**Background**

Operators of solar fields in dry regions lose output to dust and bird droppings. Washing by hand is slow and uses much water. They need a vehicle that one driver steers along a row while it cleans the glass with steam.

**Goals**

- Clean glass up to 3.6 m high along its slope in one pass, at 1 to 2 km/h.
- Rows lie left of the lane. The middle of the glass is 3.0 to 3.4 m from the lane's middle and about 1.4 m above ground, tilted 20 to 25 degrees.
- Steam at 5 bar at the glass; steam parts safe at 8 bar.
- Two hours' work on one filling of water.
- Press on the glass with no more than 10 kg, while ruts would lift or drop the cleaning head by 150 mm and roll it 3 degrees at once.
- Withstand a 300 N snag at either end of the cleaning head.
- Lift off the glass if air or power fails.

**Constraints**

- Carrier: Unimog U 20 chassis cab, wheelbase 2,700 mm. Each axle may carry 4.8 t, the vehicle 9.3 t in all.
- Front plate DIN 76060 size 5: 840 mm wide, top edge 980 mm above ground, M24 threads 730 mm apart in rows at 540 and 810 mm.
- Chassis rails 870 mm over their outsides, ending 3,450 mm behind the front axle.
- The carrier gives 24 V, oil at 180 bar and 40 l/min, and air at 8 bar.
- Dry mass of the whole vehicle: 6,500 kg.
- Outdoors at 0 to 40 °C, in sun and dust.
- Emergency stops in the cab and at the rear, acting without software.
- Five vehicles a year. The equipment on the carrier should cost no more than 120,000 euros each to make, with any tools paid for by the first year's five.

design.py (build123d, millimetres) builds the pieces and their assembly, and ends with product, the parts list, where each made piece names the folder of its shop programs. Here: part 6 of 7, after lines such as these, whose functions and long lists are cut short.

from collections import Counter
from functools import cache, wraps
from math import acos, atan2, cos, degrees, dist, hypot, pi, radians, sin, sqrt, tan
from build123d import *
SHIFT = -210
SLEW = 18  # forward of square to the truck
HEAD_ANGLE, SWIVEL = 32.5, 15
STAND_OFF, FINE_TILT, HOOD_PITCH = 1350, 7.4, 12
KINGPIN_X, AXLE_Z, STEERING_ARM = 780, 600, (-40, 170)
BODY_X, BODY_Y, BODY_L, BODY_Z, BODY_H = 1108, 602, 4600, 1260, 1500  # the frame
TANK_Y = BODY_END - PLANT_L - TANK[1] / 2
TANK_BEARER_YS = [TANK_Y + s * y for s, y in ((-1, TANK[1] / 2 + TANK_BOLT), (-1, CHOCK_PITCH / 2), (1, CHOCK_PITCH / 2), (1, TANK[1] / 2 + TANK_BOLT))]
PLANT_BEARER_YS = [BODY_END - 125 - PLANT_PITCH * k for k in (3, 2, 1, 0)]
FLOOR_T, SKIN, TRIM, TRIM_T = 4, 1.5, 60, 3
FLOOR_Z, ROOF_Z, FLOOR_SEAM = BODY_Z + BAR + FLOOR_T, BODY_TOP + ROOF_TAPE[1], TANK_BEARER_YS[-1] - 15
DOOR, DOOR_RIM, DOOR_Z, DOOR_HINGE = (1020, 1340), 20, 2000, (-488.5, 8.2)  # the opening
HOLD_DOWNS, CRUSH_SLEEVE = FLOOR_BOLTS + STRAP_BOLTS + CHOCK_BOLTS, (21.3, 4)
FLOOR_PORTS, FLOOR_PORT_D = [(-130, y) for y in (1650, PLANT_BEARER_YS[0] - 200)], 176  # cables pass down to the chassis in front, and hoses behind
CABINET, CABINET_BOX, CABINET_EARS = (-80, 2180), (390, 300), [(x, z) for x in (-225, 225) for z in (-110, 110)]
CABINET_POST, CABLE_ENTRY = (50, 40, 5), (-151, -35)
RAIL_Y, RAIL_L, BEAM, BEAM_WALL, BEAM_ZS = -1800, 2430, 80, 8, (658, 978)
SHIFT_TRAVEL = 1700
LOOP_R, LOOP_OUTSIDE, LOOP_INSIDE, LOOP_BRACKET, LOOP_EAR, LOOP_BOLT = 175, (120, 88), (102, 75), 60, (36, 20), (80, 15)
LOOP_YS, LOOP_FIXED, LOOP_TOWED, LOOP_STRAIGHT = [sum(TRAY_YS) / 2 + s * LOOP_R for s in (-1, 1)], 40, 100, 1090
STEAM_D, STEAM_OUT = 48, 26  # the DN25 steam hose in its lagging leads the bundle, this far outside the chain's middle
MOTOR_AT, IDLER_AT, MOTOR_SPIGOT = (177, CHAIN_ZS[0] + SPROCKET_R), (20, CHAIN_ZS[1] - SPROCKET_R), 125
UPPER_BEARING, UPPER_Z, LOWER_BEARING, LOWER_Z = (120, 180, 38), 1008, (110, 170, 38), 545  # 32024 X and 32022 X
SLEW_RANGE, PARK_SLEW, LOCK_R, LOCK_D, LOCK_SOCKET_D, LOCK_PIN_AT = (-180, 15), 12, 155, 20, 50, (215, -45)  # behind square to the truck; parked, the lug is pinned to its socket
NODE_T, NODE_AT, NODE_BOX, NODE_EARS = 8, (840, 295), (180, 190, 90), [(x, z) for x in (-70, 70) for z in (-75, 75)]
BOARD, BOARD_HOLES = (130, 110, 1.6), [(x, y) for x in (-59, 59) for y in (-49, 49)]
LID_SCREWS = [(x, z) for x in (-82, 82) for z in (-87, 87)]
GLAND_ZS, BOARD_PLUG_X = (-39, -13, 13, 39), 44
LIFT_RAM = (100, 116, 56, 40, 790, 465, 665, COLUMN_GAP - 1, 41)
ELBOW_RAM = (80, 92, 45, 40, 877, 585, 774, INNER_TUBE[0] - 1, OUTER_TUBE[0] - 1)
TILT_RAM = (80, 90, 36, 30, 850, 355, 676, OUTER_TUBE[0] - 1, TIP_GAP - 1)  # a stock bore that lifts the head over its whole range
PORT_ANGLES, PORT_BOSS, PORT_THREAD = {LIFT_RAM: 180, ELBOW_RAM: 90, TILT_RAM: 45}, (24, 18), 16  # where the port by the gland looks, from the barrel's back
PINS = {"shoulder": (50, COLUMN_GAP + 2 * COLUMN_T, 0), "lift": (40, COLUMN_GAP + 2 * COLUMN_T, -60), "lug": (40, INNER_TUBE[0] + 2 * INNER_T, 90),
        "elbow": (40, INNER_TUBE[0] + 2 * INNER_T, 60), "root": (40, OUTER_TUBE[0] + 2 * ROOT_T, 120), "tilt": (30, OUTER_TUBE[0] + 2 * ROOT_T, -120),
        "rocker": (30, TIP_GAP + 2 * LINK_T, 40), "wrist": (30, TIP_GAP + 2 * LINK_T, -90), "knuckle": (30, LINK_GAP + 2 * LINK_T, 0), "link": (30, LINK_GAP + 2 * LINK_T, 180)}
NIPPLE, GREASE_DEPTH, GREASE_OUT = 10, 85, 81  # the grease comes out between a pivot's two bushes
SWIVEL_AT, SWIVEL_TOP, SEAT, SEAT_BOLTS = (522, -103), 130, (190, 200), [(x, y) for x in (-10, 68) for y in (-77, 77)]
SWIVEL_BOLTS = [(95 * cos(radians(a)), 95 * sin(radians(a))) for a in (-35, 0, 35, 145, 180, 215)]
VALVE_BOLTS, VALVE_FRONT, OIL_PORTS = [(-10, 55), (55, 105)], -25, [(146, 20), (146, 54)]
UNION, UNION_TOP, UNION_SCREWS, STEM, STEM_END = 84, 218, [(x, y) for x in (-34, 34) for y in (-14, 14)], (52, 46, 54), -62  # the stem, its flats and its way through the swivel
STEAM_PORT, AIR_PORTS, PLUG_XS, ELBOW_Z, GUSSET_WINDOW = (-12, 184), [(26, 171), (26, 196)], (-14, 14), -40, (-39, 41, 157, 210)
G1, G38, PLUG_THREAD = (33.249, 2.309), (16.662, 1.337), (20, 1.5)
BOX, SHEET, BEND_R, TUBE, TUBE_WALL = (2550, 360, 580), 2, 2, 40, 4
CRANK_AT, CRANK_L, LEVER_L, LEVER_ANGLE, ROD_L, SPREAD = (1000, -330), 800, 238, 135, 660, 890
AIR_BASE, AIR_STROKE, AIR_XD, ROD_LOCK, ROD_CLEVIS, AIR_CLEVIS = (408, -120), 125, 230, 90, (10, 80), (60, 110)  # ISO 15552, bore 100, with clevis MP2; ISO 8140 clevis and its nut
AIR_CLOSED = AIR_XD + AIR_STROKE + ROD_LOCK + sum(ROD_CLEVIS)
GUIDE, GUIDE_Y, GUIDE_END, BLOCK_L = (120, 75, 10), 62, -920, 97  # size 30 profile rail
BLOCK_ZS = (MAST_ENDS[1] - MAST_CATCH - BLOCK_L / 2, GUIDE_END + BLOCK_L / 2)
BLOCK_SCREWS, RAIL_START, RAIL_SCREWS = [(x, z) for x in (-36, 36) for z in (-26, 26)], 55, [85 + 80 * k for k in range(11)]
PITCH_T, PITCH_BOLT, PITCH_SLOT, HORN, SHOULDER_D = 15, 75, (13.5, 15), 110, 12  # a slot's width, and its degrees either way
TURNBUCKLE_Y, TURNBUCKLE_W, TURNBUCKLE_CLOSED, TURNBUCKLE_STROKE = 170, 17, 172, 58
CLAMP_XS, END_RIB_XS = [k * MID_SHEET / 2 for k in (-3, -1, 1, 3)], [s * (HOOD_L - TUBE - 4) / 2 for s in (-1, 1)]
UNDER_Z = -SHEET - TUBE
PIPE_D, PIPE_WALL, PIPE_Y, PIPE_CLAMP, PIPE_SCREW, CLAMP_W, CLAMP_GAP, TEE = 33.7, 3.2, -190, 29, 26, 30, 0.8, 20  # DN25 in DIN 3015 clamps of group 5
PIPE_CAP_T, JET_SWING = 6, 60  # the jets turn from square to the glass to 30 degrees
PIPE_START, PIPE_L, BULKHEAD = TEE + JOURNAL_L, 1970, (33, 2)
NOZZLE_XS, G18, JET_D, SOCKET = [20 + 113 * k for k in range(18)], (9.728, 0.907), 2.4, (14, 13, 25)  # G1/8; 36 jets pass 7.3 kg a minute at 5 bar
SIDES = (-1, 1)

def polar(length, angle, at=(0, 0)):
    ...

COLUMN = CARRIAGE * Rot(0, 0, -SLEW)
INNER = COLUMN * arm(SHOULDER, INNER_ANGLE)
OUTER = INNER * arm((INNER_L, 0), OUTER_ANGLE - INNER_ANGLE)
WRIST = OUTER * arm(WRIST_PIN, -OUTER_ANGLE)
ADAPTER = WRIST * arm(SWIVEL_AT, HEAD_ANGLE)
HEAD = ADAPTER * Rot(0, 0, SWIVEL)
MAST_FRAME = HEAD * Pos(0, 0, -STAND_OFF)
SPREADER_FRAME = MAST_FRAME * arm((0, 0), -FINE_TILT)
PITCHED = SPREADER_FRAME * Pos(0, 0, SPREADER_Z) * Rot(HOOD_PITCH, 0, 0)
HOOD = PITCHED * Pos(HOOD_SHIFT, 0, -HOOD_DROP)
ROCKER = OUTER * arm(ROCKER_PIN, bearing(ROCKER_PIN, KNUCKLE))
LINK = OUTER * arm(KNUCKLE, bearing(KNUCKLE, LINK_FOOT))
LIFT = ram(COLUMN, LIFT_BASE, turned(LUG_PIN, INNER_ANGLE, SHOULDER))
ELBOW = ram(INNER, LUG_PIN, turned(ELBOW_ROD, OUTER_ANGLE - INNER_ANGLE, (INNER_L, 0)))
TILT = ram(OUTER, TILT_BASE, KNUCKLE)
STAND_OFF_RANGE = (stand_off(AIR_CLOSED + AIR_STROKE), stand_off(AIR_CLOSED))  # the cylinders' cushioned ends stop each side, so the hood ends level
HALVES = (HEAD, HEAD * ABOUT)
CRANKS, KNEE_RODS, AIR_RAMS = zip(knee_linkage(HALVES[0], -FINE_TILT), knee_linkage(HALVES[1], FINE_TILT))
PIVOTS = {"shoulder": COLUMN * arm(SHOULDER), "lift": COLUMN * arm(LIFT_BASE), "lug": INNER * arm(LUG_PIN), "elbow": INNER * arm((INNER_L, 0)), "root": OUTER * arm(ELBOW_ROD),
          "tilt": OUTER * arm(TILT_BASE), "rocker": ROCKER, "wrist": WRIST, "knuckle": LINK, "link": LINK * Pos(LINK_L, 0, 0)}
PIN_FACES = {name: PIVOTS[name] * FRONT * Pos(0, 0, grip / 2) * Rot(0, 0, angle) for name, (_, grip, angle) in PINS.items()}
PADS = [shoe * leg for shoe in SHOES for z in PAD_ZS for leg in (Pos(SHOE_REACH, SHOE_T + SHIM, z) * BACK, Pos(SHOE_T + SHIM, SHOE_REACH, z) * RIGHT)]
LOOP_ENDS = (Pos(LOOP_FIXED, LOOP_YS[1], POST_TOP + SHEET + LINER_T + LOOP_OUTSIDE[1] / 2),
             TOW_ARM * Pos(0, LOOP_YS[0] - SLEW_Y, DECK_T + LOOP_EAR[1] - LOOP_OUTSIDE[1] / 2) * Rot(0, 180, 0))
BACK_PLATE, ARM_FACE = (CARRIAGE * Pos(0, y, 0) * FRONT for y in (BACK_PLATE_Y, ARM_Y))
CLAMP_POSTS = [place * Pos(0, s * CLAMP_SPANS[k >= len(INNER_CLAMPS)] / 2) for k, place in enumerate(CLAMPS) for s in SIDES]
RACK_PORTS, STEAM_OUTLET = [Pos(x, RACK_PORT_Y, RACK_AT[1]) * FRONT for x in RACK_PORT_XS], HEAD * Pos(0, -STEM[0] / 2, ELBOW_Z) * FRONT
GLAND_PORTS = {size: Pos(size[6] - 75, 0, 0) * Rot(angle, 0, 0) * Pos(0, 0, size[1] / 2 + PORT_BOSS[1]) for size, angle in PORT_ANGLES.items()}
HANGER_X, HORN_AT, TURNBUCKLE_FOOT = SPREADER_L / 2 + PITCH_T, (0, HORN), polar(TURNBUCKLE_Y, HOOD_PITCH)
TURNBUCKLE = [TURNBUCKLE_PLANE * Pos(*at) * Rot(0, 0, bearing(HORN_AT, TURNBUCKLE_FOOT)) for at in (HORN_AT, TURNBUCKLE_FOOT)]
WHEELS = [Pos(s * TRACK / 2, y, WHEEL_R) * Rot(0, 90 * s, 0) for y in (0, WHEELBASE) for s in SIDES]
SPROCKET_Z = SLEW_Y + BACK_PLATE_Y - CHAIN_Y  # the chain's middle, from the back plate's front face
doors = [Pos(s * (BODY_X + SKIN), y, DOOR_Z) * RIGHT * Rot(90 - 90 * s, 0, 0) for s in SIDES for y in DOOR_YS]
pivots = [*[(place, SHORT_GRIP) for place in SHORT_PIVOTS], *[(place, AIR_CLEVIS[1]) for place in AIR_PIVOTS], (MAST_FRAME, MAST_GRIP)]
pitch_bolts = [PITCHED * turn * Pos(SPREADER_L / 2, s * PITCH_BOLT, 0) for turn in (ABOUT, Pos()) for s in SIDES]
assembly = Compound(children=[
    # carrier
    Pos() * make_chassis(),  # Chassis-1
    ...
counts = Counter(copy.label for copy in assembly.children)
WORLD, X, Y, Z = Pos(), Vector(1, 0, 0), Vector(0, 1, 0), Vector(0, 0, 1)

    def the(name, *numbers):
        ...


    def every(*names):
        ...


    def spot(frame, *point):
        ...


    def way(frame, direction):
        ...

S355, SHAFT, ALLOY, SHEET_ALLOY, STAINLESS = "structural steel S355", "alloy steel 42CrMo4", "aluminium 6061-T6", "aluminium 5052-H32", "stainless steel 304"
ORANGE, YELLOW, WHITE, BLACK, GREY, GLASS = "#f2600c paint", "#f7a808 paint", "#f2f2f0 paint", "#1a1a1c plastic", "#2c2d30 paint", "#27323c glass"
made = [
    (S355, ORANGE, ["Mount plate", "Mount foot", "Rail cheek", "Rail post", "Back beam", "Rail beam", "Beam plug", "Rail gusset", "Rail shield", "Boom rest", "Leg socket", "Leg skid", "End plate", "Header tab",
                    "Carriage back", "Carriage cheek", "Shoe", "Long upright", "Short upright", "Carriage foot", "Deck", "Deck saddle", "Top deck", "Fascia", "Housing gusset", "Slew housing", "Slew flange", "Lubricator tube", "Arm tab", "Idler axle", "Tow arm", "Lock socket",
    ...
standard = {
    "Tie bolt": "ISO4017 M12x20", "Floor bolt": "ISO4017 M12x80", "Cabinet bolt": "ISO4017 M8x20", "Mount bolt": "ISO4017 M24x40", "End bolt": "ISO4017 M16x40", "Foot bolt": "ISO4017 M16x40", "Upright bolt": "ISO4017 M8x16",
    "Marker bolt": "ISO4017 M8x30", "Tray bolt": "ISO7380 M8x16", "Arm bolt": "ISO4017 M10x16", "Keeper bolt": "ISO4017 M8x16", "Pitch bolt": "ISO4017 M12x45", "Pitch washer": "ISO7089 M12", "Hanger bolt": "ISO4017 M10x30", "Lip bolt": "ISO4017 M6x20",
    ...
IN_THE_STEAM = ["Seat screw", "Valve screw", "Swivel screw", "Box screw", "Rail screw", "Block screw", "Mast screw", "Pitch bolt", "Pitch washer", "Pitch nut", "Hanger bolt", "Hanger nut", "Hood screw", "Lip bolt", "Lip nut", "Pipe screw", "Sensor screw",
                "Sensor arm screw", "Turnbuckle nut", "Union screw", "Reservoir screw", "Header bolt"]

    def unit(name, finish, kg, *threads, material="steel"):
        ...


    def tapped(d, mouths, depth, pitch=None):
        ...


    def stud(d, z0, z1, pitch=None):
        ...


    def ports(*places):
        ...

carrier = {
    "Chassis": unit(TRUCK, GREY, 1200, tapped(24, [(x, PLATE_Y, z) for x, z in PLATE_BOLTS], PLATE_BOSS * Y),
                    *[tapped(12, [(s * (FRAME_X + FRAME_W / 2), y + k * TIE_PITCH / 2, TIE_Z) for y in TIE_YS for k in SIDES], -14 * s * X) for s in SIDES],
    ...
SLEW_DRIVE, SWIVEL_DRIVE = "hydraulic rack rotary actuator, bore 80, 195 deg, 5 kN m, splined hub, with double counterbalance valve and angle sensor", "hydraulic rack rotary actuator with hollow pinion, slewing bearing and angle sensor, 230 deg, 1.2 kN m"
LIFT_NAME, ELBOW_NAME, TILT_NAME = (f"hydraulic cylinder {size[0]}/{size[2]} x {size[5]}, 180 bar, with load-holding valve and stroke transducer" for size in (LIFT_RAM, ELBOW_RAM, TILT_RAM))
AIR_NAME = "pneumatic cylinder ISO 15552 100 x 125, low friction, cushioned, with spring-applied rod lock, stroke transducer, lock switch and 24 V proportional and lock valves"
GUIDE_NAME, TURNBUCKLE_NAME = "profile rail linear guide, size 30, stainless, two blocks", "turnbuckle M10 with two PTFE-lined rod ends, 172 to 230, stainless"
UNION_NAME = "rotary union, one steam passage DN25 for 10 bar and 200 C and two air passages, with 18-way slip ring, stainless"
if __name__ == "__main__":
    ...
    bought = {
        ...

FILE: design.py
        "Hose elbow": unit("swivel hose elbow M16 x 1.5", "zinc steel", 0.12, stud(16, 0, -11, 1.5)), "Grease nipple": unit("grease nipple DIN 71412 A M10 x 1", "zinc steel", 0.007, stud(NIPPLE, 0, -5.5, 1)),
        **{name: unit(f"wrapped bronze bush ISO 3547 {size}", "bronze", kg, material="bronze") for name, size, kg in
           (("Shoulder bush", "50 x 55 x 40", 0.14), ("Elbow bush", "40 x 44 x 30", 0.07), ("Tip bush", "30 x 34 x 30", 0.05))},
        "Rocker bush": unit("steel-backed plain bush ISO 3547 30 x 34 x 12", "steel", 0.02),
        "Lift barrel": unit(LIFT_NAME, ORANGE, 24, ports(GLAND_PORTS[LIFT_RAM])), "Lift rod": unit(LIFT_NAME, "chrome", 15),
        "Elbow barrel": unit(ELBOW_NAME, ORANGE, 16, ports(GLAND_PORTS[ELBOW_RAM])), "Elbow rod": unit(ELBOW_NAME, "chrome", 12),
        "Tilt barrel": unit(TILT_NAME, ORANGE, 12, ports(GLAND_PORTS[TILT_RAM])), "Tilt rod": unit(TILT_NAME, "chrome", 8),
        "Port bolt": unit("banjo bolt M16 x 1.5", "zinc steel", 0.04, stud(PORT_THREAD, 0, -12, 1.5)),
        "Node box": unit("die-cast enclosure 180 x 190 x 90, IP66", "#b9ad8a paint", 1.3, tapped(5, [(*at, NODE_BOX[2]) for at in LID_SCREWS], -14 * Z), tapped(3, [(*at, 17) for at in BOARD_HOLES], -9 * Z),
                         tapped(16, [(NODE_BOX[0] / 2, y, 60) for y in GLAND_ZS], -4 * X, 1.5), material="aluminium"),
        "Node lid": unit("gasketed lid for enclosure 180 x 190", "#b9ad8a paint", 0.5, material="aluminium"),
        "Swivel case": unit(SWIVEL_DRIVE, ORANGE, 28, tapped(16, [(*at, SWIVEL_TOP) for at in SEAT_BOLTS], -25 * Z), tapped(8, [(SEAT[0] / 2, *at) for at in VALVE_BOLTS], -14 * X),
                            tapped(6, [(*at, SWIVEL_TOP) for at in UNION_SCREWS], -16 * Z), ports(*RACK_PORTS)),
        "Swivel flange": unit(SWIVEL_DRIVE, GREY, 9, tapped(12, [(*at, 0) for at in SWIVEL_BOLTS], 18 * Z)),

        "Union housing": unit(UNION_NAME, "stainless steel", 3, tapped(G1[0], [(STEAM_PORT[0], -UNION / 2, STEAM_PORT[1])], 15 * Y, G1[1]), tapped(G38[0], [(x, -UNION / 2, z) for x, z in AIR_PORTS], 12 * Y, G38[1]),
                              tapped(PLUG_THREAD[0], [(x, 0, UNION_TOP) for x in PLUG_XS], -10 * Z, PLUG_THREAD[1]), material=STAINLESS),
        "Union rotor": unit(UNION_NAME, "stainless steel", 2.8, tapped(G1[0], [(0, -STEM[0] / 2, ELBOW_Z)], 20 * Y, G1[1]), material=STAINLESS),
        "Steam coupling": unit("steam quick coupling DN25, G1, that vents before it parts", "stainless steel", 1.1, stud(G1[0], 0, -11, G1[1]), material=STAINLESS),
        "Air coupling": unit("self-sealing air quick coupling G3/8, with FKM seals for 200 C", "stainless steel", 0.15, stud(G38[0], 0, -11, G38[1]), material=STAINLESS),
        "Oil coupling": unit("flat-face quick coupling ISO 16028 size 6.3, M16 x 1.5", "zinc steel", 0.3, stud(PORT_THREAD, 0, -11, 1.5)),
        "Ring plug": unit("keyed round socket with angled plug, 12 poles, IP67, with insert and seals for 200 C", BLACK, 0.1, stud(PLUG_THREAD[0], 0, -8, PLUG_THREAD[1])),
        "Steam elbow": unit("adjustable elbow G1 with DN25 hose tail", "stainless steel", 0.6, stud(G1[0], 0, -16, G1[1]), material=STAINLESS),
        "Air reservoir": unit("air reservoir 5 l, 11 bar, with two non-return valves, drain and pressure switch at 7 bar", "aluminium", 2.4, material="aluminium"),
        "Star knob": unit("star knob 60 with stud M8 x 20", BLACK, 0.06, stud(8, 0, -20), material="plastic"),
        "Rivet nut": unit("blind rivet nut M8, flat head", "stainless steel", 0.007, tapped(8, [(0, 0, -7)], -10 * Z), material=STAINLESS),
        **{name: unit(text, "black rubber", kg, material="rubber EPDM") for name, text, kg in
           (("Floor grommet", "rubber grommet for a 176 hole in 5 plate", 0.15), ("Deck grommet", "rubber grommet for a 60 hole in 12 plate", 0.03), ("Notch trim", "rubber edge trim for 2 sheet", 0.04))},
        "Air barrel": unit(AIR_NAME, "aluminium", 8, material="aluminium"), "Air rod": unit(AIR_NAME, "stainless steel", 2.4),
        "Turnbuckle body": unit(TURNBUCKLE_NAME, "stainless steel", 0.18, material=STAINLESS), "Turnbuckle eye": unit(TURNBUCKLE_NAME, "stainless steel", 0.1, material=STAINLESS),
        **{name: unit(f"shoulder screw ISO 7379 12 x {length}, M10", "stainless steel", 0.04, stud(10, -length, -length - 16), material=STAINLESS) for name, length in (("Pitch pivot", 10), ("Turnbuckle screw", 25))},
        "Horn spacer": unit("spacer 20 x 12.2 x 8", "stainless steel", 0.012, material=STAINLESS),
        "Polymer bush": unit("polymer plain bush 20 x 23 x 20, for 180 C", "#3c3c3c plastic", 0.003, material="PPS"), "Circlip": unit("retaining clip DIN 471 20 x 1.2", "stainless steel", 0.002, material="stainless spring steel 301"),
        "Guide rail": unit(GUIDE_NAME, "stainless steel", 3.9), "Guide block": unit(GUIDE_NAME, "stainless steel", 1.1, tapped(10, [(x, GUIDE_Y, z) for x, z in BLOCK_SCREWS], -16 * Y)),
        "Steam tee": unit("bulkhead tee DN25 with hose tail and two PTFE-sealed slip sockets 32, 10 bar steam", "stainless steel", 1.1, stud(BULKHEAD[0], PIPE_CLAMP + TUBE, PIPE_CLAMP + TUBE + 20, BULKHEAD[1]), material=STAINLESS),
        "Tee nut": unit("bulkhead nut M33 x 2", "stainless steel", 0.09, tapped(BULKHEAD[0], [(0, 0, 0)], 12 * Z, BULKHEAD[1]), material=STAINLESS),
        "Nozzle socket": unit("weld-in half socket G1/8", "stainless steel", 0.008, tapped(G18[0], [(0, 0, 0)], (SOCKET[2] - SOCKET[1]) * Z, G18[1]), material=STAINLESS),
        "Lip spacer": unit("spacer 10 x 6.4 x 5", "stainless steel", 0.002, material=STAINLESS),
        "Nozzle": unit("flat-jet steam nozzle G1/8, bore 2.4", "stainless steel", 0.015, stud(G18[0], 0, -10, G18[1]), material=STAINLESS),
        "Pipe clamp": unit("pipe clamp half DIN 3015, 33.7", "aluminium", 0.12, material="aluminium"), "Pipe guide": unit("sliding pipe guide half DIN 3015, for 33.7", "aluminium", 0.12, material="aluminium"),
        "Gap sensor": unit("radar distance sensor 122 GHz, 100 to 2000 mm, 24 V 2 W, IP69K, to 85 C", "stainless steel", 0.25, material=STAINLESS),
        "Sensor hub": unit("passive sensor distributor, six M12 sockets, IP69K", BLACK, 0.15, material="plastic"),
        "Contact edge": unit("pressure-sensitive safety edge, silicone, clip-on for 2 sheet, with end resistor", "#d9dcdf rubber", 1.2, material="silicone"),
    }
    pieces = {**{name: {"folder": name.lower().replace(" ", "_"), "material": material, "finish": finish} for material, finish, names in made for name in names},
              **{name: {"bought": size} for name, size in standard.items()}, **carrier, **bought}
    for name, size in standard.items():
        if name in IN_THE_STEAM:
            pieces[name] |= {"finish": "stainless steel", "material": STAINLESS}
        elif size.startswith(("ISO4762", "ISO7380")):
            pieces[name]["finish"] = "zinc steel"

    # ------------------------------------------------------------ order of assembly
    def put(copies, direction=None, travel=60, frame=WORLD):
        return {"put": copies, **({"from": way(frame, direction), "travel": travel} if direction else {})}

    def group(name, steps, direction, travel, frame=WORLD):
        return [{"group": name, "steps": steps}, put(["@" + name], direction, travel, frame)]

    def carry(copies, frame, *moves):
        return {"put": copies, "path": [way(frame, move) for move in moves]}

    def screw_in(*names, numbers=None, travel=100):
        """Each copy comes in along its own z."""
        places = [(copy, kid.location) for name in names for copy, kid in zip(every(name), [kid for kid in assembly.children if kid.label == name])]
        ways = {}
        for copy, place in places:
            if not numbers or int(copy.rpartition("-")[2]) in numbers:
                ways.setdefault(tuple(round(v, 6) for v in way(place, Z)), []).append(copy)
        return [put(copies, Vector(direction), travel) for direction, copies in ways.items()]

    def both_sides(name, frame, travel=60, first=1, direction=Y):
        return [put(the(name, first), -direction, travel, frame), put(the(name, first + 1), direction, travel, frame)]

    pin_copies = dict(zip(PINS, every("Shoulder pin", "Lift pin", "Elbow pin", "Root pin", "Tilt pin", "Wrist pin", "Link pin")))

    def pin_parts(*names):
        return [copy for k, name in enumerate(PINS, 1) if name in names for copy in (pin_copies[name], f"Keeper-{k}", *the("Keeper bolt", 2 * k - 1, 2 * k), f"Grease nipple-{k}")]

    def pin_in(name):
        pin, keeper, *screws = pin_parts(name)
        return [put([pin], Z, 200, PIN_FACES[name]), put([keeper], X, 12, PIN_FACES[name]), put(screws, Z, 25, PIN_FACES[name])]

    link_pins = every("Knee pin", "Air pin", "Mast pin")

    def knee_pin_in(k):
        place, grip = pivots[k - 1]
        return [put([link_pins[k - 1]], -Y, grip + 14, place), put(the("Circlip", k), Y, 12, place)]

    floor_bars, roof_bars = the("Cross bar", 1, 2, 3) + every("Plant bearer", "Tank bearer"), the("Cross bar", 4, 5, 6, 7, 8)
    body_frame = [put(every("Runner")), put(the("Tie plate", 2, 3), -X), put(the("Tie plate", 5, 6), X), put(every("Weight hanger"), Y), put(floor_bars[3:], Z), put(every("Crush sleeve"), Z), *both_sides("Long bar", WORLD, direction=X),
                  put(floor_bars[:3], Z), put(every("Body foot"), -Z), put(["Tie plate-1"], -X), put(["Tie plate-4"], X), put(every("Body post", "Rear post", "Cabinet post"), Z), put(the("Long bar", 3, 4), Z), put(roof_bars, Z)]
    tank_steps = [put(["Tank floor-1"]), put(every("Tank baffle"), Z), put(every("Tank rib"), Z, 750), *both_sides("Tank end", WORLD, direction=X), *both_sides("Tank wall", WORLD),
                  *screw_in("Tank valve"), put(["Tank top-1"], Z), put(["Tank overflow-1"], Z)]
    plant_bolts, tank_bolts = ([k for k, (_, y) in enumerate(HOLD_DOWNS, 1) if y in ys] for ys in (PLANT_BEARER_YS, TANK_BEARER_YS))
    rear_body = [*body_frame, put(["Front floor-1"], Y, BODY_L), put(["Middle floor-1"], Y, 2600), put(["Rear floor-1"], Y, 1500), put(every("Floor grommet"), Z),
                 {"group": "tank", "steps": tank_steps}, carry(["@tank"], WORLD, -220 * Y, 1600 * Z), put(["Filler neck-1"], Z),
                 *[carry(the("Tank strap", k), WORLD, s * 420 * X, -220 * Y, 1600 * Z) for k, s in enumerate(SIDES, 1)], put(the("Tank chock", 1, 3, 4), Z, 1600),
                 carry(["Tank chock-2"], WORLD, 60 * Y, 1600 * Z), put(the("Floor bolt", *tank_bolts), Z, 1600),
                 put(every("Steam generator", "Resin vessel", "Water filter", "Booster pump", "Feed pump", "Oil unit"), Z, 1700), put(the("Floor bolt", *plant_bolts), Z, 1600),
                 *screw_in("Floor nut", travel=300), put(["Front panel-1"], -Y, 100), put(["Control cabinet-1"], -Y, 120), *screw_in("Cabinet bolt", "Cabinet nut", travel=60),
                 *both_sides("Side panel", WORLD, direction=X), *both_sides("Tail panel", WORLD, direction=X), put(["Roof tape-1"], Z, 200), put(every("Bay roof", "Middle roof", "Rear roof"), Z, 200),
                 *group("front roof", [put(["Front roof-1"]), *screw_in("Wind sensor", "Wind sensor nut")], Z, 200),
                 *[put([f"Door frame-{k}", f"Door leaf-{k}"], Z, 60, place) for k, place in enumerate(doors, 1)],
                 *group("rear wall", [put(["Service panel-1"]), *screw_in("Stop button", "Stop button nut")], Y, 100), *screw_in("Service screw"),
                 *both_sides("Corner trim", WORLD, direction=X), put(every("Side trim"), Z, 100), put(every("End trim"), Z, 100),
                 put(every("Roof strip", "Flue flashing", "Vent flashing", "Neck flashing"), Z, 120), put(every("Flue cowl", "Vent bend", "Filler cap"), Z)]
    tail_weight = [*[put([plate], Y, 100) for plate in every("Tail weight")], *screw_in("Weight bolt", travel=150), *screw_in("Weight nut", travel=50)]
    rail_steps = [put(["Back beam-1"]), put(every("Rail cheek", "Rail post"), Z, 400), *both_sides("Rail beam", WORLD, 100, direction=Z), put(the("Beam plug", 1, 2), -X), put(the("Beam plug", 3, 4), X),
                  put(["Mount plate-1"], -Z, 700), put(every("Mount foot", "Leg socket"), -Z), put(every("Leg skid"), -Z), put(every("Rail gusset", "Rail shield"), Z, 300), put(["Boom rest-1", "Header tab-1"], Z), *screw_in("Foot bolt", travel=50)]
    housing_steps = [put(["Slew housing-1"]), put(["Deck saddle-1"], Z, 500), put(every("Housing gusset"), Z, 450), put(["Deck saddle-2"], Z, 150), put(["Slew flange-1"], -Z)]
    carriage_weldment = [put(["Carriage back-1"]), *both_sides("Carriage cheek", WORLD, direction=X), put(every("Shoe"), X, 700), put(["Idler axle-1"], Y), put(["Tow arm-1"], Z), put(every("Deck"), -Y, 300),
                         *group("housing", housing_steps, -Y, 350), put(every("Long upright", "Short upright"), -Y), put(every("Fascia"), -Y), put(["Lock socket-1"], Z), put(["Top deck-1"], Z, 100), put(["Carriage foot-1"], -Z), put(["Lubricator tube-1"], -Y), put(["Arm tab-1"], Z)]
    pads = [step for k, s in enumerate((-1, -1, 1, 1) * 2, 1) for step in group(f"pad {k}", [put(the("Slide pad", k)), *screw_in("Pad insert", numbers=(2 * k - 1, 2 * k)), put(the("Pad shim", k), -Z, 20, PADS[k - 1])], s * X, 200)]
    carriage_steps = [*carriage_weldment, *pads, *screw_in("Pad screw", travel=40), *screw_in("Grease nipple", numbers=range(len(PINS) + 1, counts["Grease nipple"] + 1), travel=20), put(["Idler sprocket-1"], Y),
                      carry(["Shift motor-1", "Shift motor shaft-1"], WORLD, -70 * Y, 75 * Z, -300 * Y), put(["Drive sprocket-1"], Y), *screw_in("Sprocket washer", "Chain guide"), *screw_in("Guide washer"),
                      *screw_in("Sprocket screw", "Guide screw", "Brake valve", travel=70), *screw_in("Motor screw", numbers=(1, 2, 4), travel=320), carry(["Motor screw-3"], WORLD, -45 * Y, -40 * Z, 80 * X, -300 * Y),
                      put(["Hose arm-1"], -Y), *screw_in("Brake screw", "Arm bolt", "Upright bolt", "Lubricator", travel=70),
                      *screw_in("Grease fitting", "Deck grommet", travel=20), put(["Lock pin-1", "Chain bracket-2", "Steam joiner-1"], Z), *screw_in("Bracket bolt", "Header bolt", numbers=(3, 4))]
    rail_fittings = [*both_sides("End plate", WORLD, direction=X), put(every("Marker lamp"), -Y, 150), *screw_in("End bolt", "Shift buffer", "Marker bolt", travel=45),
                     *[step for k, s in ((1, 1), (2, -1)) for step in group(f"anchor {k}", [put(the("Chain anchor", k)), put(the("Anchor nut", 2 * k - 1), -s * X, 80)], s * X, 70)], *screw_in("Anchor nut", numbers=(2, 4))]
    trays = [put(every("Hose tray", "Hose trough"), Z), *screw_in("Tray bolt"), put(["Tray liner-1"], Z), put(["Chain bracket-1", "Steam splitter-1"], Z), *screw_in("Bracket bolt", "Header bolt", numbers=(1, 2)), *screw_in("Clip nut", travel=20)]
    column_steps = [put(["Column tube-1"]), put(["King post-1"], -Z), put(["Slew lug-1"], Z, 400), put(["Column cap-1"], Z), put(every("Column cheek"), Z), put(["Column web-1"], Z, 450), put(["Bank bracket-1"], -Y, 60, COLUMN)]
    # The seal and then the warmed upper cone go on the post first; the seal's rim is tapped home once the column stands
    slew_steps = [put(["Grease seal-1"], Z, 100), put(["Upper cup-1"], Z, 100), put(["Lower cup-1"], -Z, 150), *group("column", [*column_steps, put(["Slew seal-1"], -Z, 650), put(["Upper cone-1"], -Z, 650)], Z, 700),
                  put(["Lower cone-1"], -Z, 160), put(["Slew locknut-1"], -Z, 120), put(["Slew actuator-1", "Slew pinion-1"], -Z, 220), *screw_in("Slew screw", travel=45)]
    inner_steps = [put(["Inner tube-1"]), *both_sides("Inner cap", INNER, 30, direction=X), *[step for name in ("Foot plate", "Cylinder lug", "Elbow cheek") for step in both_sides(name, INNER)],
                   put(["Shoulder boss-1"], -Y, 150, INNER), *screw_in("Shoulder bush")]
    outer_steps = [put(["Outer tube-1"]), *both_sides("Outer cap", OUTER, 30, direction=X), put(every("Tip boss"), -Y, 120, OUTER), *both_sides("Root cheek", OUTER), put(["Elbow boss-1"], -Y, 120, OUTER),
                   put(["Root web-1"], Z, 100, OUTER), put(["Node packer-1"], -Y, 60, OUTER), put(["Node bracket-1"], -Y, 60, OUTER), *screw_in("Elbow bush"), *screw_in("Tip bush", numbers=(1, 2, 3, 4))]
    rocker_steps = [put(["Rocker stay-1"]), *both_sides("Rocker", OUTER), *both_sides("Rocker bush", OUTER)]
    link_steps = [put(["Link stay-1"]), *both_sides("Tip link", OUTER)]
    adapter_steps = [put(["Adapter seat-1"]), put(every("Adapter gusset"), Z, 60, ADAPTER), put(["Adapter flange-1"], -X, 60, WRIST), put(every("Flange dowel"), -X, 40, WRIST)]
    swivel_steps = [put(["Swivel case-1", "Swivel flange-1"]), put(["Union housing-1", "Union rotor-1"], Z, 200, ADAPTER), *screw_in("Union screw"), *screw_in("Port bolt", numbers=(4, 5), travel=20)]
    wrist_steps = [put(["Wrist flange-1"]), put(every("Wrist cheek"), -X, 60, WRIST), *both_sides("Wrist web", WRIST, direction=Z), put(["Wrist boss-1"], -Y, 140, WRIST), *screw_in("Tip bush", numbers=(5, 6)),
                   *group("adapter", adapter_steps, X, 60, WRIST), *screw_in("Flange screw", travel=40), *group("swivel", swivel_steps, -Z, 130, ADAPTER), *screw_in("Seat screw", "Swivel valve", travel=40), *screw_in("Valve screw"),
                   *screw_in("Steam coupling", "Air coupling", "Oil coupling", "Ring plug", travel=40)]
    boom_steps = [*group("inner boom", inner_steps, X, 250, INNER), *pin_in("shoulder"), put(["Lift barrel-1", "Lift rod-1"], X, 250, COLUMN), *pin_in("lift"),
                  put(["Elbow barrel-1", "Elbow rod-1"], -Z, 200, INNER), *pin_in("lug"), *group("outer boom", outer_steps, X, 250, INNER), *pin_in("elbow"), *pin_in("root"),
                  *group("wrist", wrist_steps, X, 150, WRIST), *pin_in("wrist"), *group("rocker", rocker_steps, Z, 200, OUTER), *pin_in("rocker"), put(["Tilt barrel-1", "Tilt rod-1"], Z, 200, OUTER), *pin_in("tilt"),
                  {"group": "link", "steps": link_steps}, {"put": ["@link"], "path": [way(LINK, 90 * Z), [0, 0, 400]]}, *pin_in("knuckle"), *pin_in("link")]
    boom_fittings = [*screw_in("Valve bank"), *screw_in("Bank screw", "Hose elbow", travel=60), *screw_in("Clamp spacer", "Tilt throttle", "Node box"), *screw_in("Inner clamp", "Outer clamp", "Throttle screw", "Node screw", "Cable gland"),
                     *screw_in("Clamp bolt", "Node board"), *screw_in("Board screw"), *screw_in("Node lid"), *screw_in("Lid screw"), *screw_in("Port bolt", numbers=(1, 2, 3), travel=20)]
    box_weldment = [put(["Hub plate-1"]), *both_sides("Top rail", HEAD), put(the("Box tie", 1, 2, 5, 6), Z, 60, HEAD), put(every("Air lug", "Guide channel"), -Z, 60, HEAD), put(every("Air boss"), -Y, 60, HEAD),
                    put(every("Box post"), -Z, 60, HEAD), put(every("End post"), -Z, 60, HEAD), put(the("Crank fork", 1, 2), X, 60, HEAD), put(the("Crank fork", 3, 4), -X, 60, HEAD), put(every("Bottom rail"), -Z, 60, HEAD),
                    put(the("Box tie", 3, 4, 7, 8), -Z, 400, HEAD), *screw_in("Rivet nut", travel=30), *screw_in("Polymer bush", numbers=(9, 10, 11, 12), travel=30)]
    mast_steps = [put(["Mast-1"]), put(["Mast boss-1"], -Y, 120, HEAD), *screw_in("Polymer bush", numbers=(13, 14)), put(every("Guide rail", "Guide block"), Y, 60, HEAD),
                  *screw_in("Rail screw", numbers=(1, 2, 3, 4, 5, 9, 10, 11)), put(the("Rail screw", 6, 7, 8), Y, 60, HEAD) | {"aside": dict.fromkeys(every("Guide block"), way(HEAD, -250 * Z))},
                  *screw_in("Mast cap"), *screw_in("Mast screw")]
    spreader_steps = [put(["Spreader-1"]), *screw_in("Spreader stub"), put(every("Spreader lug", "Spreader fork"), Z, 60, SPREADER_FRAME), *screw_in("Pitch plate"), *screw_in("Polymer bush", numbers=(4, 8))]
    positioner = [*box_weldment, *group("mast", mast_steps, -Z, 600, HEAD), *screw_in("Block screw", travel=30)]
    for k, half in enumerate(HALVES):
        n = 4 * k
        positioner += [carry([f"Air barrel-{k + 1}", f"Air rod-{k + 1}"], half, -30 * X, -100 * Z, -400 * Y), *knee_pin_in(9 + k),
                       *group(f"crank {k + 1}", [put(the("Crank", k + 1)), *screw_in("Polymer bush", numbers=(n + 1, n + 2, n + 3))], -Z, 600, half), *knee_pin_in(n + 1), *knee_pin_in(n + 2),
                       *group(f"rod {k + 1}", [put(the("Rod stay", k + 1)), *both_sides("Knee rod", half, first=2 * k + 1)], -Z, 200, half), *knee_pin_in(n + 3)]
    positioner += [*group("spreader", spreader_steps, -Z, 100, HEAD), *knee_pin_in(11), put(["Circlip-12"], -Y, 12, HEAD), *knee_pin_in(4), *knee_pin_in(8)]
    pitch_steps = [*screw_in("Pitch pivot", travel=40), *[carry(the(name, k), place, -55 * X, (-1) ** k * 700 * Y) for name in ("Pitch washer", "Pitch bolt") for k, place in enumerate(pitch_bolts, 1)], *screw_in("Pitch nut", travel=40),
                   put(["Horn spacer-1"], -X, 40, HOOD), put(every("Turnbuckle body", "Turnbuckle eye"), -X, 40, HOOD), *screw_in("Turnbuckle screw", "Turnbuckle nut", travel=50)]
    jets = [range(k * len(NOZZLE_XS) + 1, (k + 1) * len(NOZZLE_XS) + 1) for k in range(2)]
    pipes = [[put(the("Steam pipe", k)), put(the("Pipe collar", k, k + 2), -s * X, 500, HOOD), put(the("Pipe journal", k), -s * X, 60, HOOD), put(the("Pipe cap", k), s * X, 60, HOOD), *screw_in("Nozzle socket", numbers=numbers), *screw_in("Nozzle", numbers=numbers)]
             for k, s, numbers in zip((1, 2), SIDES, jets)]
    manifold = [put(["Steam tee-1"]), *[step for k, s in enumerate(SIDES) for step in group(f"pipe {k + 1}", pipes[k], s * X, 60, HOOD)]]
    hood_steps = [put(every("Pipe rib", "Hanger rib", "Sensor rib", "End rib")), *both_sides("Hood rail", HOOD), put(["Wiper bar-1"], -Z, 60, HOOD),
                  put(every("Hood end sheet", "Hood lower sheet", "Hood middle sheet", "Hood upper sheet"), Z, 200, HOOD), put(every("Hood screw", "Hood hanger", "Sensor arm", "Seam cover"), Z, 60, HOOD),
                  *screw_in("Hanger bolt", "Hanger nut", "Sensor arm screw", "Sensor hub", travel=70),
                  put(["Wiper lip-1"], -Y, 30, HOOD), put(["Wiper lip-2"], -Y, 30, HOOD), put(every("Lip spacer"), -Y, 30, HOOD), put(every("Lip strip"), -Y, 30, HOOD), *screw_in("Lip bolt", "Lip nut", travel=30), put(the("Pipe clamp", 1, 2) + the("Pipe guide", 1, 2), -Z, 60, HOOD),
                  *group("manifold", manifold, -Z, 250, HOOD), put(the("Pipe clamp", 3, 4) + the("Pipe guide", 3, 4) + every("Gap sensor", "Contact edge"), -Z, 60, HOOD), *screw_in("Pipe screw", "Sensor screw", "Tee nut")]
    covers = [put(["Air reservoir-1"], Y, 150, HEAD), *screw_in("Reservoir screw", travel=30), put(the("Box panel", 1, 2), -Y, 30, HEAD), put(the("Box panel", 3, 4), Y, 30, HEAD), carry(["Notch trim-1"], HEAD, 20 * Z, -60 * Y),
              *[carry(the("Box lid", k), HEAD, 3 * Z, s * 1150 * X) for k, s in enumerate(SIDES, 1)], *both_sides("End cap", HEAD, direction=X),
              *screw_in("Box screw", "Star knob", travel=30)]
    order = [put(every(*carrier)), *screw_in("Parking valve"), *screw_in("Parking screw"),
             *group("rear body", rear_body, Z, 300), *screw_in("Tie bolt", travel=700), *tail_weight,
             {"group": "rail", "steps": rail_steps}, {"put": ["@rail"], "path": [[0, 0, 45], [0, -400, 0]]}, *screw_in("Mount bolt", travel=60),
             *trays, *group("carriage", carriage_steps, -X, 1500), *rail_fittings, *slew_steps, *boom_steps, *boom_fittings,
             *group("positioner", positioner, -Z, 100, HEAD), carry(every("Swivel screw"), HEAD, -70 * Z, -400 * Y), carry(["Steam elbow-1"], HEAD, -20 * Y, -60 * Z, -200 * Y), *group("hood", hood_steps, -Z, 120, HOOD), *pitch_steps, *covers]

    # ------------------------------------------------------------ joins: MAG on steel, TIG on aluminium and stainless, hot gas on the tank
    # Screws in tapped holes are set with thread-locker and nozzles with thread sealant; neither is listed
    # Bought bushes and seals are sold oversize for their seats; they are drawn as pressed in
    def join(kind, first, second):
        return [[a, b, kind] for a in first for b in second]

    def paired(kind, first, second):
        return [[a, b, kind] for a, b in zip(first, second, strict=True)]

    def weld(first, *second):
        return join("weld", every(first), every(*second))

    def twice(name):
        return [copy for copy in every(name) for _ in SIDES]

    roofs = every("Front roof", "Bay roof", "Middle roof", "Rear roof")
    joins = [
        *paired("weld", twice("Runner") + every("Body foot"), the("Tie plate", 2, 3, 5, 6, 1, 4)), *paired("weld", every("Runner"), every("Weight hanger")), *join("weld", every("Body foot"), floor_bars[:1]),
        *join("weld", every("Runner"), floor_bars[3:]), *join("weld", the("Long bar", 1, 2), floor_bars), *join("weld", the("Long bar", 3, 4), roof_bars),
        *[link for k in (1, 2) for link in join("weld", the("Long bar", k, k + 2), the("Body post", k, k + 2, k + 4, k + 6) + the("Rear post", k))], *join("weld", every("Cabinet post"), the("Cross bar", 1, 4)),
        *paired("weld", [every("Plant bearer", "Tank bearer")[(PLANT_BEARER_YS + TANK_BEARER_YS).index(y)] for _, y in HOLD_DOWNS], every("Crush sleeve")),
        *join("glue", ["Front floor-1"], floor_bars[:3]), *join("glue", ["Middle floor-1"], floor_bars[7:]), *join("glue", ["Rear floor-1"], floor_bars[3:7] + floor_bars[-1:]),
        *join("glue", ["Roof tape-1"], the("Long bar", 3, 4) + roof_bars + roofs), *join("glue", ["Front panel-1"], the("Body post", 1, 2)), *paired("glue", every("End trim"), every("Front roof", "Rear roof")),
        *[link for k, strip in enumerate(every("Roof strip")) for link in join("glue", [strip], roofs[k:k + 2])],
        *join("glue", ["Rear roof-1"], every("Flue flashing", "Vent flashing")), ["Middle roof-1", "Neck flashing-1", "glue"], *join("clamp", ["Steam generator-1"], every("Flue cowl", "Vent bend")),
        *[link for k in (1, 2) for link in (*join("glue", the("Side panel", k), the("Body post", k, k + 2, k + 4) + the("Corner trim", k) + the("Side trim", k) + the("Door frame", 2 * k - 1)),
                                            *join("glue", the("Tail panel", k), the("Body post", k + 4, k + 6) + the("Rear post", k) + the("Side trim", k) + the("Door frame", 2 * k)))],
        *weld("Tank floor", "Tank wall", "Tank end", "Tank baffle", "Tank rib"), *weld("Tank wall", "Tank end", "Tank baffle"), *weld("Tank top", "Tank wall", "Tank end", "Filler neck", "Tank overflow"),
        *paired("weld", twice("Tank end") + the("Tank baffle", 1, 1, 5, 5), every("Tank rib") * 2), *paired("weld", every("Tank wall"), every("Tank valve")),
        *weld("Back beam", "Rail cheek", "Rail post", "Leg socket", "Rail shield"), *weld("Rail beam", "Rail cheek", "Rail post"), *paired("weld", every("Rail beam") * 2, every("Beam plug")),
        *weld("Mount plate", "Rail cheek", "Mount foot", "Rail gusset"), *paired("weld", every("Rail gusset") * 2, every("Rail cheek") + the("Rail post", 2, 3)), *paired("weld", every("Leg socket"), every("Leg skid")),
        *join("weld", ["Boom rest-1"], the("Rail post", 3, 4)), ["Rail shield-1", "Rail post-1", "weld"], ["Header tab-1", "Rail cheek-2", "weld"],
        *weld("Carriage cheek", "Carriage back", "Shoe", "Top deck"), *weld("Carriage back", "Deck", "Deck saddle", "Top deck", "Idler axle", "Tow arm"), *weld("Top deck", "Arm tab", "Lock socket"), ["Deck-4", "Lock socket-1", "weld"], *paired("weld", every("Carriage cheek"), every("Long upright", "Short upright")),
        *weld("Long upright", "Top deck", "Carriage foot", "Lubricator tube"), *weld("Short upright", "Top deck"), *join("weld", every("Fascia"), ["Deck saddle-2", "Top deck-1"]),
        *paired("weld", every("Carriage cheek") * 2 + every("Long upright", "Short upright") * 2 + twice("Deck saddle") + every("Housing gusset", "Fascia"), every("Deck") * 4),
        *paired("press", twice("Slide pad"), every("Pad insert")), *weld("Slew housing", "Deck saddle", "Slew flange", "Housing gusset"), *join("weld", every("Housing gusset"), ["Deck saddle-1"]),
        *join("press", ["Slew housing-1"], every("Upper cup", "Lower cup", "Slew seal", "Grease seal")), ["King post-1", "Upper cone-1", "press"],
        *weld("Column tube", "King post", "Slew lug", "Column cap"), *weld("Column cap", "Column cheek", "Column web", "Bank bracket"), *weld("Column web", "Column cheek"),
        *weld("Inner tube", "Inner cap", "Foot plate", "Cylinder lug", "Elbow cheek"), *weld("Shoulder boss", "Foot plate"), *join("press", ["Shoulder boss-1"], every("Shoulder bush")),
        *weld("Outer tube", "Outer cap", "Root cheek", "Tip boss", "Node packer"), *weld("Node packer", "Node bracket"), *weld("Root cheek", "Elbow boss", "Root web"), *join("press", ["Elbow boss-1"], every("Elbow bush")),
        *paired("press", twice("Tip boss") + twice("Wrist boss"), every("Tip bush")), *weld("Rocker", "Rocker stay"), *paired("press", every("Rocker"), every("Rocker bush")), *weld("Tip link", "Link stay"),
        *weld("Wrist cheek", "Wrist flange", "Wrist web", "Wrist boss"), *weld("Wrist web", "Wrist flange"), *weld("Adapter gusset", "Adapter flange", "Adapter seat"), *join("press", ["Adapter flange-1"], every("Flange dowel")),
        *weld("Hub plate", "Top rail", "Air lug", "Guide channel"), *join("weld", every("Top rail"), the("Box tie", 1, 2, 5, 6)), *join("weld", every("Bottom rail"), the("Box tie", 3, 4, 7, 8)),
        *[link for k, n in ((1, 0), (2, 4)) for link in (*join("weld", the("Top rail", k) + the("Bottom rail", k), the("Box post", n + 1, n + 2, n + 3, n + 4)),
                                                         *join("weld", the("End post", k), the("Box tie", n + 1, n + 3) + the("Crank fork", 2 * k - 1, 2 * k)),
                                                         [f"Air lug-{k}", f"Box tie-{n + 2}", "weld"], ["Guide channel-1", f"Box tie-{n + 4}", "weld"])],
        *paired("press", [copy for k in (1, 2) for copy in (*the("Crank", k, k, k), f"Spreader lug-{k}")] + twice("Air boss") + twice("Mast boss"), every("Polymer bush")),
        *paired("weld", every("Air lug", "Mast"), every("Air boss", "Mast boss")), *paired("weld", every("Spreader stub"), every("Spreader fork")),
        *join("crimp", ["Top rail-1"], the("Rivet nut", 1, 4)), *join("crimp", ["Top rail-2"], the("Rivet nut", 2, 3, 5, 6)), ["Notch trim-1", "Box panel-1", "glue"],
        *paired("snap", every("Circlip"), link_pins + ["Mast pin-1"]), *paired("weld", twice("Rod stay"), every("Knee rod")), *weld("Spreader", "Spreader lug", "Spreader stub", "Pitch plate"),
        *weld("Hood rail", "Pipe rib", "Hanger rib", "Sensor rib", "End rib"), *weld("Wiper bar", "Pipe rib", "Hanger rib", "Sensor rib"), *paired("weld", every("Steam pipe") * 4, every("Pipe cap", "Pipe collar", "Pipe journal")),
        *join("glue", ["Contact edge-1"], every("Hood end sheet", "Hood lower sheet", "Hood middle sheet", "Hood upper sheet")), *paired("glue", twice("Hood end sheet"), every("Seam cover")),
        *[link for k, numbers in enumerate(jets, 1) for link in join("weld", the("Steam pipe", k), the("Nozzle socket", *numbers))],
        *paired("snap", every("Floor grommet"), every("Front floor", "Rear floor")), *join("snap", every("Deck grommet"), ["Top deck-1"]), ["Lock pin-1", "Top deck-1", "rests"],
    ]

    # ------------------------------------------------------------ bodies and joints
    def members(*steps):
        return [copy for step in steps for copy in (members(*step["steps"]) if "steps" in step else step["put"]) if copy[0] != "@"]

    def knee_pins(*numbers):
        return [link_pins[k - 1] for k in numbers] + the("Circlip", *numbers)

    SIDE_NAMES, WHEEL_NAMES = ("lower", "upper"), [f"{end} {side} wheel" for end in ("front", "rear") for side in ("right", "left")]
    sprocket = ["Shift motor shaft-1", "Drive sprocket-1", "Sprocket washer-1", "Sprocket screw-1"]
    clamp_posts = [f"{name}-{k}" for k in range(1, len(CLAMP_POSTS) + 1) for name in ("Clamp spacer", "Clamp bolt")]
    bodies = {
        "truck": ["Chassis-1"], "right hub": ["Steering hub-1"], "left hub": ["Steering hub-2"], "track rod": ["Track rod-1"],
        **{name: [f"Wheel rim-{k}", f"Tyre-{k}"] for k, name in enumerate(WHEEL_NAMES, 1)},
        "carriage": [copy for copy in members(*carriage_steps) if copy not in sprocket + ["Idler sprocket-1"]] + every("Upper cup", "Lower cup", "Slew seal", "Grease seal", "Slew actuator", "Slew screw"),
        "sprocket": sprocket, "idler": ["Idler sprocket-1"],
        "column": members(*column_steps) + every("Upper cone", "Lower cone", "Slew locknut", "Slew pinion", "Valve bank", "Bank screw", "Hose elbow") + pin_parts("shoulder", "lift"),
        "inner boom": members(*inner_steps) + pin_parts("lug", "elbow") + every("Inner clamp") + clamp_posts[:12],
        "outer boom": members(*outer_steps) + pin_parts("root", "tilt") + clamp_posts[12:]
        + every("Outer clamp", "Tilt throttle", "Throttle screw", "Node box", "Node screw", "Node board", "Board screw", "Cable gland", "Node lid", "Lid screw"),
        **{f"{name} {half}": [f"{name.capitalize()} {half}-1", *more] for k, name in enumerate(("lift", "elbow", "tilt"), 1) for half, more in (("barrel", the("Port bolt", k)), ("rod", []))},
        "rocker": members(*rocker_steps) + pin_parts("rocker"), "link": members(*link_steps) + pin_parts("knuckle", "link"),
        "wrist": [copy for copy in members(*wrist_steps) if copy not in every("Swivel flange", "Union rotor")] + pin_parts("wrist"),
        "box": members(*box_weldment, *covers) + every("Swivel flange", "Swivel screw", "Union rotor", "Steam elbow", "Guide block", "Block screw") + knee_pins(1, 5),
        "mast": [copy for copy in members(*mast_steps) if copy not in every("Guide block")],
        "spreader": members(*spreader_steps) + every("Pitch pivot", "Horn spacer") + ["Turnbuckle screw-1", "Circlip-12"] + knee_pins(11),
        "turnbuckle body": ["Turnbuckle body-1"], "turnbuckle eye": ["Turnbuckle eye-1"],
        "hood": [copy for copy in members(*hood_steps) if copy not in members(*pipes[0], *pipes[1])] + every("Pitch bolt", "Pitch washer", "Pitch nut", "Turnbuckle nut") + ["Turnbuckle screw-2"],
        **{f"{side} pipe": members(*steps) for side, steps in zip(SIDE_NAMES, pipes)},
    }

    def hinge(name, on, moves, frame, span=None, axis=-Y):
        return {"name": name, "type": "hinge", "on": on, "moves": moves, "at": spot(frame), "axis": way(frame, axis), **({"range": span} if span else {})}

    def slide(name, on, moves, frame, axis, span):
        return {"name": name, "type": "slide", "on": on, "moves": moves, "at": spot(frame), "axis": way(frame, axis), "range": span}

    def loop(first, second, frame, axis=-Y):
        return {"between": [first, second], "at": spot(frame), "axis": way(frame, axis)}

    shift_range, stand_off_range = [s * SHIFT_TRAVEL / 2 - SHIFT for s in SIDES], [round(v - STAND_OFF, 2) for v in STAND_OFF_RANGE]
    pitch_range = [round(s * (PITCH_SLOT[1] + degrees((PITCH_SLOT[0] - 12) / 2 / PITCH_BOLT)) - HOOD_PITCH, 2) for s in SIDES]
    turnbuckle_range = [round(TURNBUCKLE_CLOSED + v - dist(HORN_AT, TURNBUCKLE_FOOT), 2) for v in (0, TURNBUCKLE_STROKE)]
    steering_arms = [Pos(s * (KINGPIN_X + STEERING_ARM[0]), STEERING_ARM[1], 440) for s in SIDES]

    joints = [
        hinge("steering", "truck", "left hub", Pos(KINGPIN_X, 0, AXLE_Z), [-30, 35], Z), hinge("right kingpin", "truck", "right hub", Pos(-KINGPIN_X, 0, AXLE_Z), axis=Z), hinge("track rod end", "left hub", "track rod", steering_arms[1], axis=Z),
        *[hinge(name, on, name, Pos(place.position), axis=X) for name, on, place in zip(WHEEL_NAMES, ("right hub", "left hub", "truck", "truck"), WHEELS)],
        slide("side shift", "truck", "carriage", Pos(SHIFT, RAIL_Y, sum(BEAM_ZS) / 2), X, shift_range),
        hinge("shift sprocket", "carriage", "sprocket", BACK_PLATE * Pos(*MOTOR_AT), axis=Z), hinge("shift idler", "carriage", "idler", BACK_PLATE * Pos(*IDLER_AT, SPROCKET_Z), axis=Z),
        hinge("slew", "carriage", "column", COLUMN * Pos(0, 0, UPPER_Z), [SLEW + v for v in SLEW_RANGE], Z),
        hinge("shoulder", "column", "inner boom", INNER, [-89, 21]), hinge("elbow", "inner boom", "outer boom", OUTER, [-46, 84]), hinge("head tilt", "outer boom", "wrist", WRIST, [-110, 70]),
        hinge("rocker", "outer boom", "rocker", ROCKER), hinge("knuckle", "rocker", "link", LINK),
        hinge("head swivel", "wrist", "box", HEAD, [-115 - SWIVEL, 115 - SWIVEL], Z),
        slide("stand-off", "box", "mast", HEAD * Pos(0, GUIDE_Y - 29, BLOCK_ZS[0]), -Z, stand_off_range) | {"after": {"fine tilt": FINE_TILT}},
        hinge("fine tilt", "mast", "spreader", MAST_FRAME, [FINE_TILT - 10, FINE_TILT + 10]),
        hinge("hood pitch", "spreader", "hood", PITCHED, pitch_range, X) | {"holds_by": ["Pitch bolt-1", "Pitch plate-1"]},
        hinge("turnbuckle horn", "spreader", "turnbuckle body", TURNBUCKLE[0] * Pos(0, 0, TURNBUCKLE_W / 2), axis=Z),
        slide("turnbuckle", "turnbuckle body", "turnbuckle eye", TURNBUCKLE[0] * Pos(100, 0, TURNBUCKLE_W / 2), X, turnbuckle_range),
    ]
    loops = [loop("track rod", "right hub", steering_arms[0], Z), loop("link", "wrist", PIVOTS["link"]), loop("turnbuckle eye", "hood", TURNBUCKLE[1] * Pos(0, 0, TURNBUCKLE_W / 2), Z)]
    for k, place in enumerate(doors, 1):
        bodies[f"door {k}"] = the("Door leaf", k)
        joints.append(hinge(f"door {k}", "truck", f"door {k}", place * Pos(DOOR_HINGE[0], 0, DOOR_HINGE[1]), [0, 95]) | {"holds_by": [f"Door frame-{k}", f"Door leaf-{k}"]})
    rams = [("lift", "column", "inner boom", LIFT, *LIFT_RAM[4:6]), ("elbow", "inner boom", "outer boom", ELBOW, *ELBOW_RAM[4:6]), ("tilt", "outer boom", "link", TILT, *TILT_RAM[4:6])]
    for k, side in enumerate(SIDE_NAMES):
        n = 4 * k
        bodies |= {f"{side} crank": [f"Crank-{k + 1}", *the("Polymer bush", n + 1, n + 2, n + 3)], f"{side} knee rod": [f"Rod stay-{k + 1}", *the("Knee rod", 2 * k + 1, 2 * k + 2), *knee_pins(n + 3, n + 4)],
                   f"{side} air barrel": [f"Air barrel-{k + 1}", *knee_pins(9 + k)], f"{side} air rod": [f"Air rod-{k + 1}", *knee_pins(n + 2)]}
        joints += [hinge(f"{side} jets", "hood", f"{side} pipe", HOOD * Pos(CLAMP_XS[1 + k], PIPE_Y, UNDER_Z - PIPE_CLAMP), [0, JET_SWING], X) | {"holds_by": [f"Pipe clamp-{3 + k}", f"Steam pipe-{k + 1}"]},
                   hinge(f"{side} crank", "box", f"{side} crank", CRANKS[k]), hinge(f"{side} knee", f"{side} crank", f"{side} knee rod", KNEE_RODS[k])]
        loops.append(loop(f"{side} knee rod", "spreader", KNEE_RODS[k] * Pos(ROD_L, 0, 0)))
        rams.append((f"{side} air", "box", f"{side} crank", AIR_RAMS[k], AIR_CLOSED, AIR_STROKE))
    for name, base, works, (barrel_frame, rod_frame, length), closed, stroke in rams:
        joints += [hinge(f"{name} base", base, f"{name} barrel", barrel_frame), slide(f"{name} stroke", f"{name} barrel", f"{name} rod", barrel_frame, X, [round(closed - length, 2), round(closed + stroke - length, 2)])]
        loops.append(loop(f"{name} rod", works, rod_frame))

    def drive(joint, by, rated, peak, speed, **more):
        return {"joint": joint, "by": by, "rated": rated, "peak": peak, "speed": speed, "brake": True, **more}

    # The boom is rated at 180 bar and peaks at 200, each cylinder at its shortest lever. Its brakes are closed valves
    drives = [
        *[drive(name, [fixed, f"Wheel rim-{k}"], 3000, 6000, 600) for k, (name, fixed) in enumerate(zip(WHEEL_NAMES, every("Steering hub") + twice("Rear axle")), 1)],
        drive("steering", ["Front axle-1", "Steering hub-2"], 2000, 3000, 20, brake=False),
        drive("side shift", every("Shift motor", "Shift motor shaft"), 31400, 35000, 100),  # 1460 N m on a pitch radius of 46.4, its port reliefs at 140 bar; the greased pads drag up to 17 kN
        drive("slew", every("Slew actuator", "Slew pinion"), 4500, 5000, 10),  # 90 kN on a pitch radius of 50
        drive("shoulder", every("Lift barrel", "Lift rod"), 18000, 20000, 8),  # lifts with 141 kN on a lever of 129 to 285
        drive("elbow", every("Elbow barrel", "Elbow rod"), 10000, 11000, 10),  # lifts with 90 kN on 112 to 320
        drive("head tilt", every("Tilt barrel", "Tilt rod"), 3240, 3600, 15),  # lifts by pulling, with 72 kN on 45 to 149
        drive("head swivel", every("Swivel case", "Swivel flange"), 1000, 1200, 10),
        drive("stand-off", ["Air barrel-1", "Air rod-1"], 1800, 1900, 1000, **{"with": "fine tilt"}),  # two cylinders of 6.3 kN at 8 bar, geared 0.15 and more; each rod lock holds 8 kN
        drive("fine tilt", ["Air barrel-2", "Air rod-2"], 1400, 1600, 30, **{"with": "stand-off"}),
    ]

    # ------------------------------------------------------------ hoses, cables and chains
    # 24 V, 34 A, from the truck's batteries through a 40 A fuse beside them and a 6 mm2 pair to the cabinet, which fuses every branch.
    # Through the two-channel safety relay, in which the console's stop button and the rear one lie in series:
    #   feed pump 11 A with booster 3 A, and burner with steam valve 9 A, each on a contactor and its own cable;
    #   valve bank 6 A and CAN: its section drivers work side shift, slew, shoulder, elbow, head tilt and swivel; it reads the shift motor's encoder, the slew's angle sensor
    #   and the lift and elbow transducers, from which the controller keeps the head clear of the truck, the front axle within its 4.8 t, and slows each axis before its ends;
    #   the node's valve rail 2 A, on a core of its own: the board's MOSFETs drive both air valves (0.5 A each) and the valves that free the rod locks (0.4 A) from it;
    #   parking valve 0.5 A, which holds the truck's spring brakes off, and the engine's run contact on its body-builder plug.
    # Not through the relay:
    #   node 1 A and CAN: it reads the four gap sensors, the contact edge, the air and tilt transducers, the swivel's angle sensor, the reservoir's pressure switch and the lock switches;
    #   console 1 A and CAN; wind sensor 0.02 A, on an analogue input: the console warns over 10 m/s.
    # A stop button cuts all that the relay feeds at once, without software: the load-holding valves lock the boom, the rod locks close, the engine stops and the wheels are braked.
    # When the air falls under 7 bar or the batteries' supply fails, the controller drops the parking valve and lifts the hood to the top on the reservoir's air; then the locks close.
    #   The buffer module feeds controller, relay and node for the 10 s that this may take. If the node falls silent, the controller stops the truck.
    # 5 V, 0.1 A, from the node board's switching regulator, for its controller and CAN transceiver. The marker lamps hang on the truck's lighting, 24 V, 0.1 A.
    # Oil 180 bar, 40 l/min from the truck's pump, in compact DN16 hose to ISO 18752 (least radius 100); dried air 8 bar from its auxiliary circuit, behind the protection valve; diesel from its tank.
    # The pump draws its oil through a suction hose DN38 to SAE 100 R4, with a wire helix (least radius 127).
    # Water floods the booster, which pushes it at 3 bar through filter and resin; only then does the feed pump raise it to the generator's 8 bar.
    # Steam 5 bar at the hood, in convoluted PTFE hose DN25 (least radius 150 in motion) with a glass-fibre and silicone lagging; in the energy chain, in two flex-rated ones of DN16.
    # The steam heats the rotary union: its leads are silicone-sheathed for 180 C, and the air comes to it in EPDM hose for 150 C and leaves its rotor in braided PTFE hose.
    def on(body, frame, *points):
        return [(body, Vector(spot(frame, *point))) for point in points]

    def bowed(corners, reach):
        """The same corners in a loop that stands off the boom's front, as slack for a joint."""
        return [(body, at + reach * Vector(-0.25, -1, -0.2)) for body, at in corners]

    def chords(corners):
        return [b - a for (_, a), (_, b) in zip(corners, corners[1:])]

    def abreast(corners, side, u, v):
        """The same way, u toward side and v over it, mitred at the corners."""
        ways, shifted = [chord.normalized() for chord in chords(corners)], []
        side = (side - ways[0] * side.dot(ways[0])).normalized()
        offset = u * side + v * ways[0].cross(side)
        for (body, at), before, after in zip(corners, ways[:1] + ways, ways + ways[-1:]):
            mitre = (before + after).normalized()
            shifted.append((body, at + offset - before * (offset.dot(mitre) / before.dot(mitre))))
            offset -= mitre * (2 * offset.dot(mitre))
        return shifted

    def run(d, finish, *legs):
        """A hose or cable along the polygon of its legs; neighbouring corners share their span so that both bend as gently as they can."""
        corners = [corner for leg in legs for corner in leg]
        spans = chords(corners)
        bends = [0, *[tan(radians(a.get_angle(b)) / 2) + 0.01 for a, b in zip(spans, spans[1:])], 0]
        radii = [(span.length - (0 if a and b else 4)) / (a + b or 1) for span, a, b in zip(spans, bends, bends[1:])]
        eases = [0, *[min(min(a, b) * bend, 230 * max(bend, 1)) for a, b, bend in zip(radii, radii[1:], bends[1:])], 0]
        through = []
        for (near, a), (far, b), span, first, last in zip(corners, corners[1:], spans, eases, eases[1:]):
            ahead = span.normalized()
            for body, at in ((near, a + ahead * first), (far, b - ahead * last)):
                if not through or dist(at, through[-1][1]) > 3.5:
                    through.append([body, [round(v, 1) for v in at], [round(v, 4) for v in ahead]])
        return {"d": d, "finish": finish, "through": through}

    HOSE, SLEEVE, STEAM, AIR, WATER = "#141416 rubber", "#2a58b8 plastic", "#8a3030 rubber", "#6c7480 rubber", "#3f7f5f plastic"
    CABLE_PORT, PORT = (Pos(*at, FLOOR_Z) for at in FLOOR_PORTS)
    ELBOW_SLACK, WRIST_SLACK = 300, 330  # the clamps only guide, so a hose can also draw on its loop at the column

    def aboard(*points, frame=WORLD):
        return on("truck", frame, *points)

    def from_cabinet(k):
        """Down out of the cabinet, and aft along the body; nine cables lie round the supply."""
        u, v = polar(16.5 * (k > 0), 40 * k)
        return aboard((u, v, 0), (u, v, -110 + v), (3 * u - 50, 350, -110 + v), (3 * u - 50, 850, -110 + v), frame=Pos(CABINET[0], BODY_Y - SKIN - CABLE_ENTRY[1], CABINET[1] + CABLE_ENTRY[0]))

    def down_port(u, v, port=CABLE_PORT):
        return aboard((u, v, 590), (u, v, 340), (u, v, 0), (u, v, 1135 - FLOOR_Z), frame=port)

    def over_tank(k):
        return from_cabinet(k) + aboard((-930 - 15 * k, 1700, 2600), (-930 - 15 * k, TANK_Y + 300, 2600))

    def rolling_loop(u, v):
        """From the fixed bracket round the energy chain's bend to the towed one, u inward of the steam hose and v over it."""
        rear, front, half = LOOP_YS[1] + STEAM_OUT - u, LOOP_YS[0] - STEAM_OUT + u, LOOP_BRACKET / 2
        (fixed, _, low), (towed, _, high) = (spot(place, 0, 0, 0) for place in LOOP_ENDS)
        crown = (fixed + towed - LOOP_STRAIGHT + front - rear) / 2
        return aboard((fixed - half, rear, low + v), (crown, rear, low + v)) + on("carriage", WORLD, (crown, front, high + v), (towed - half, front, high + v))
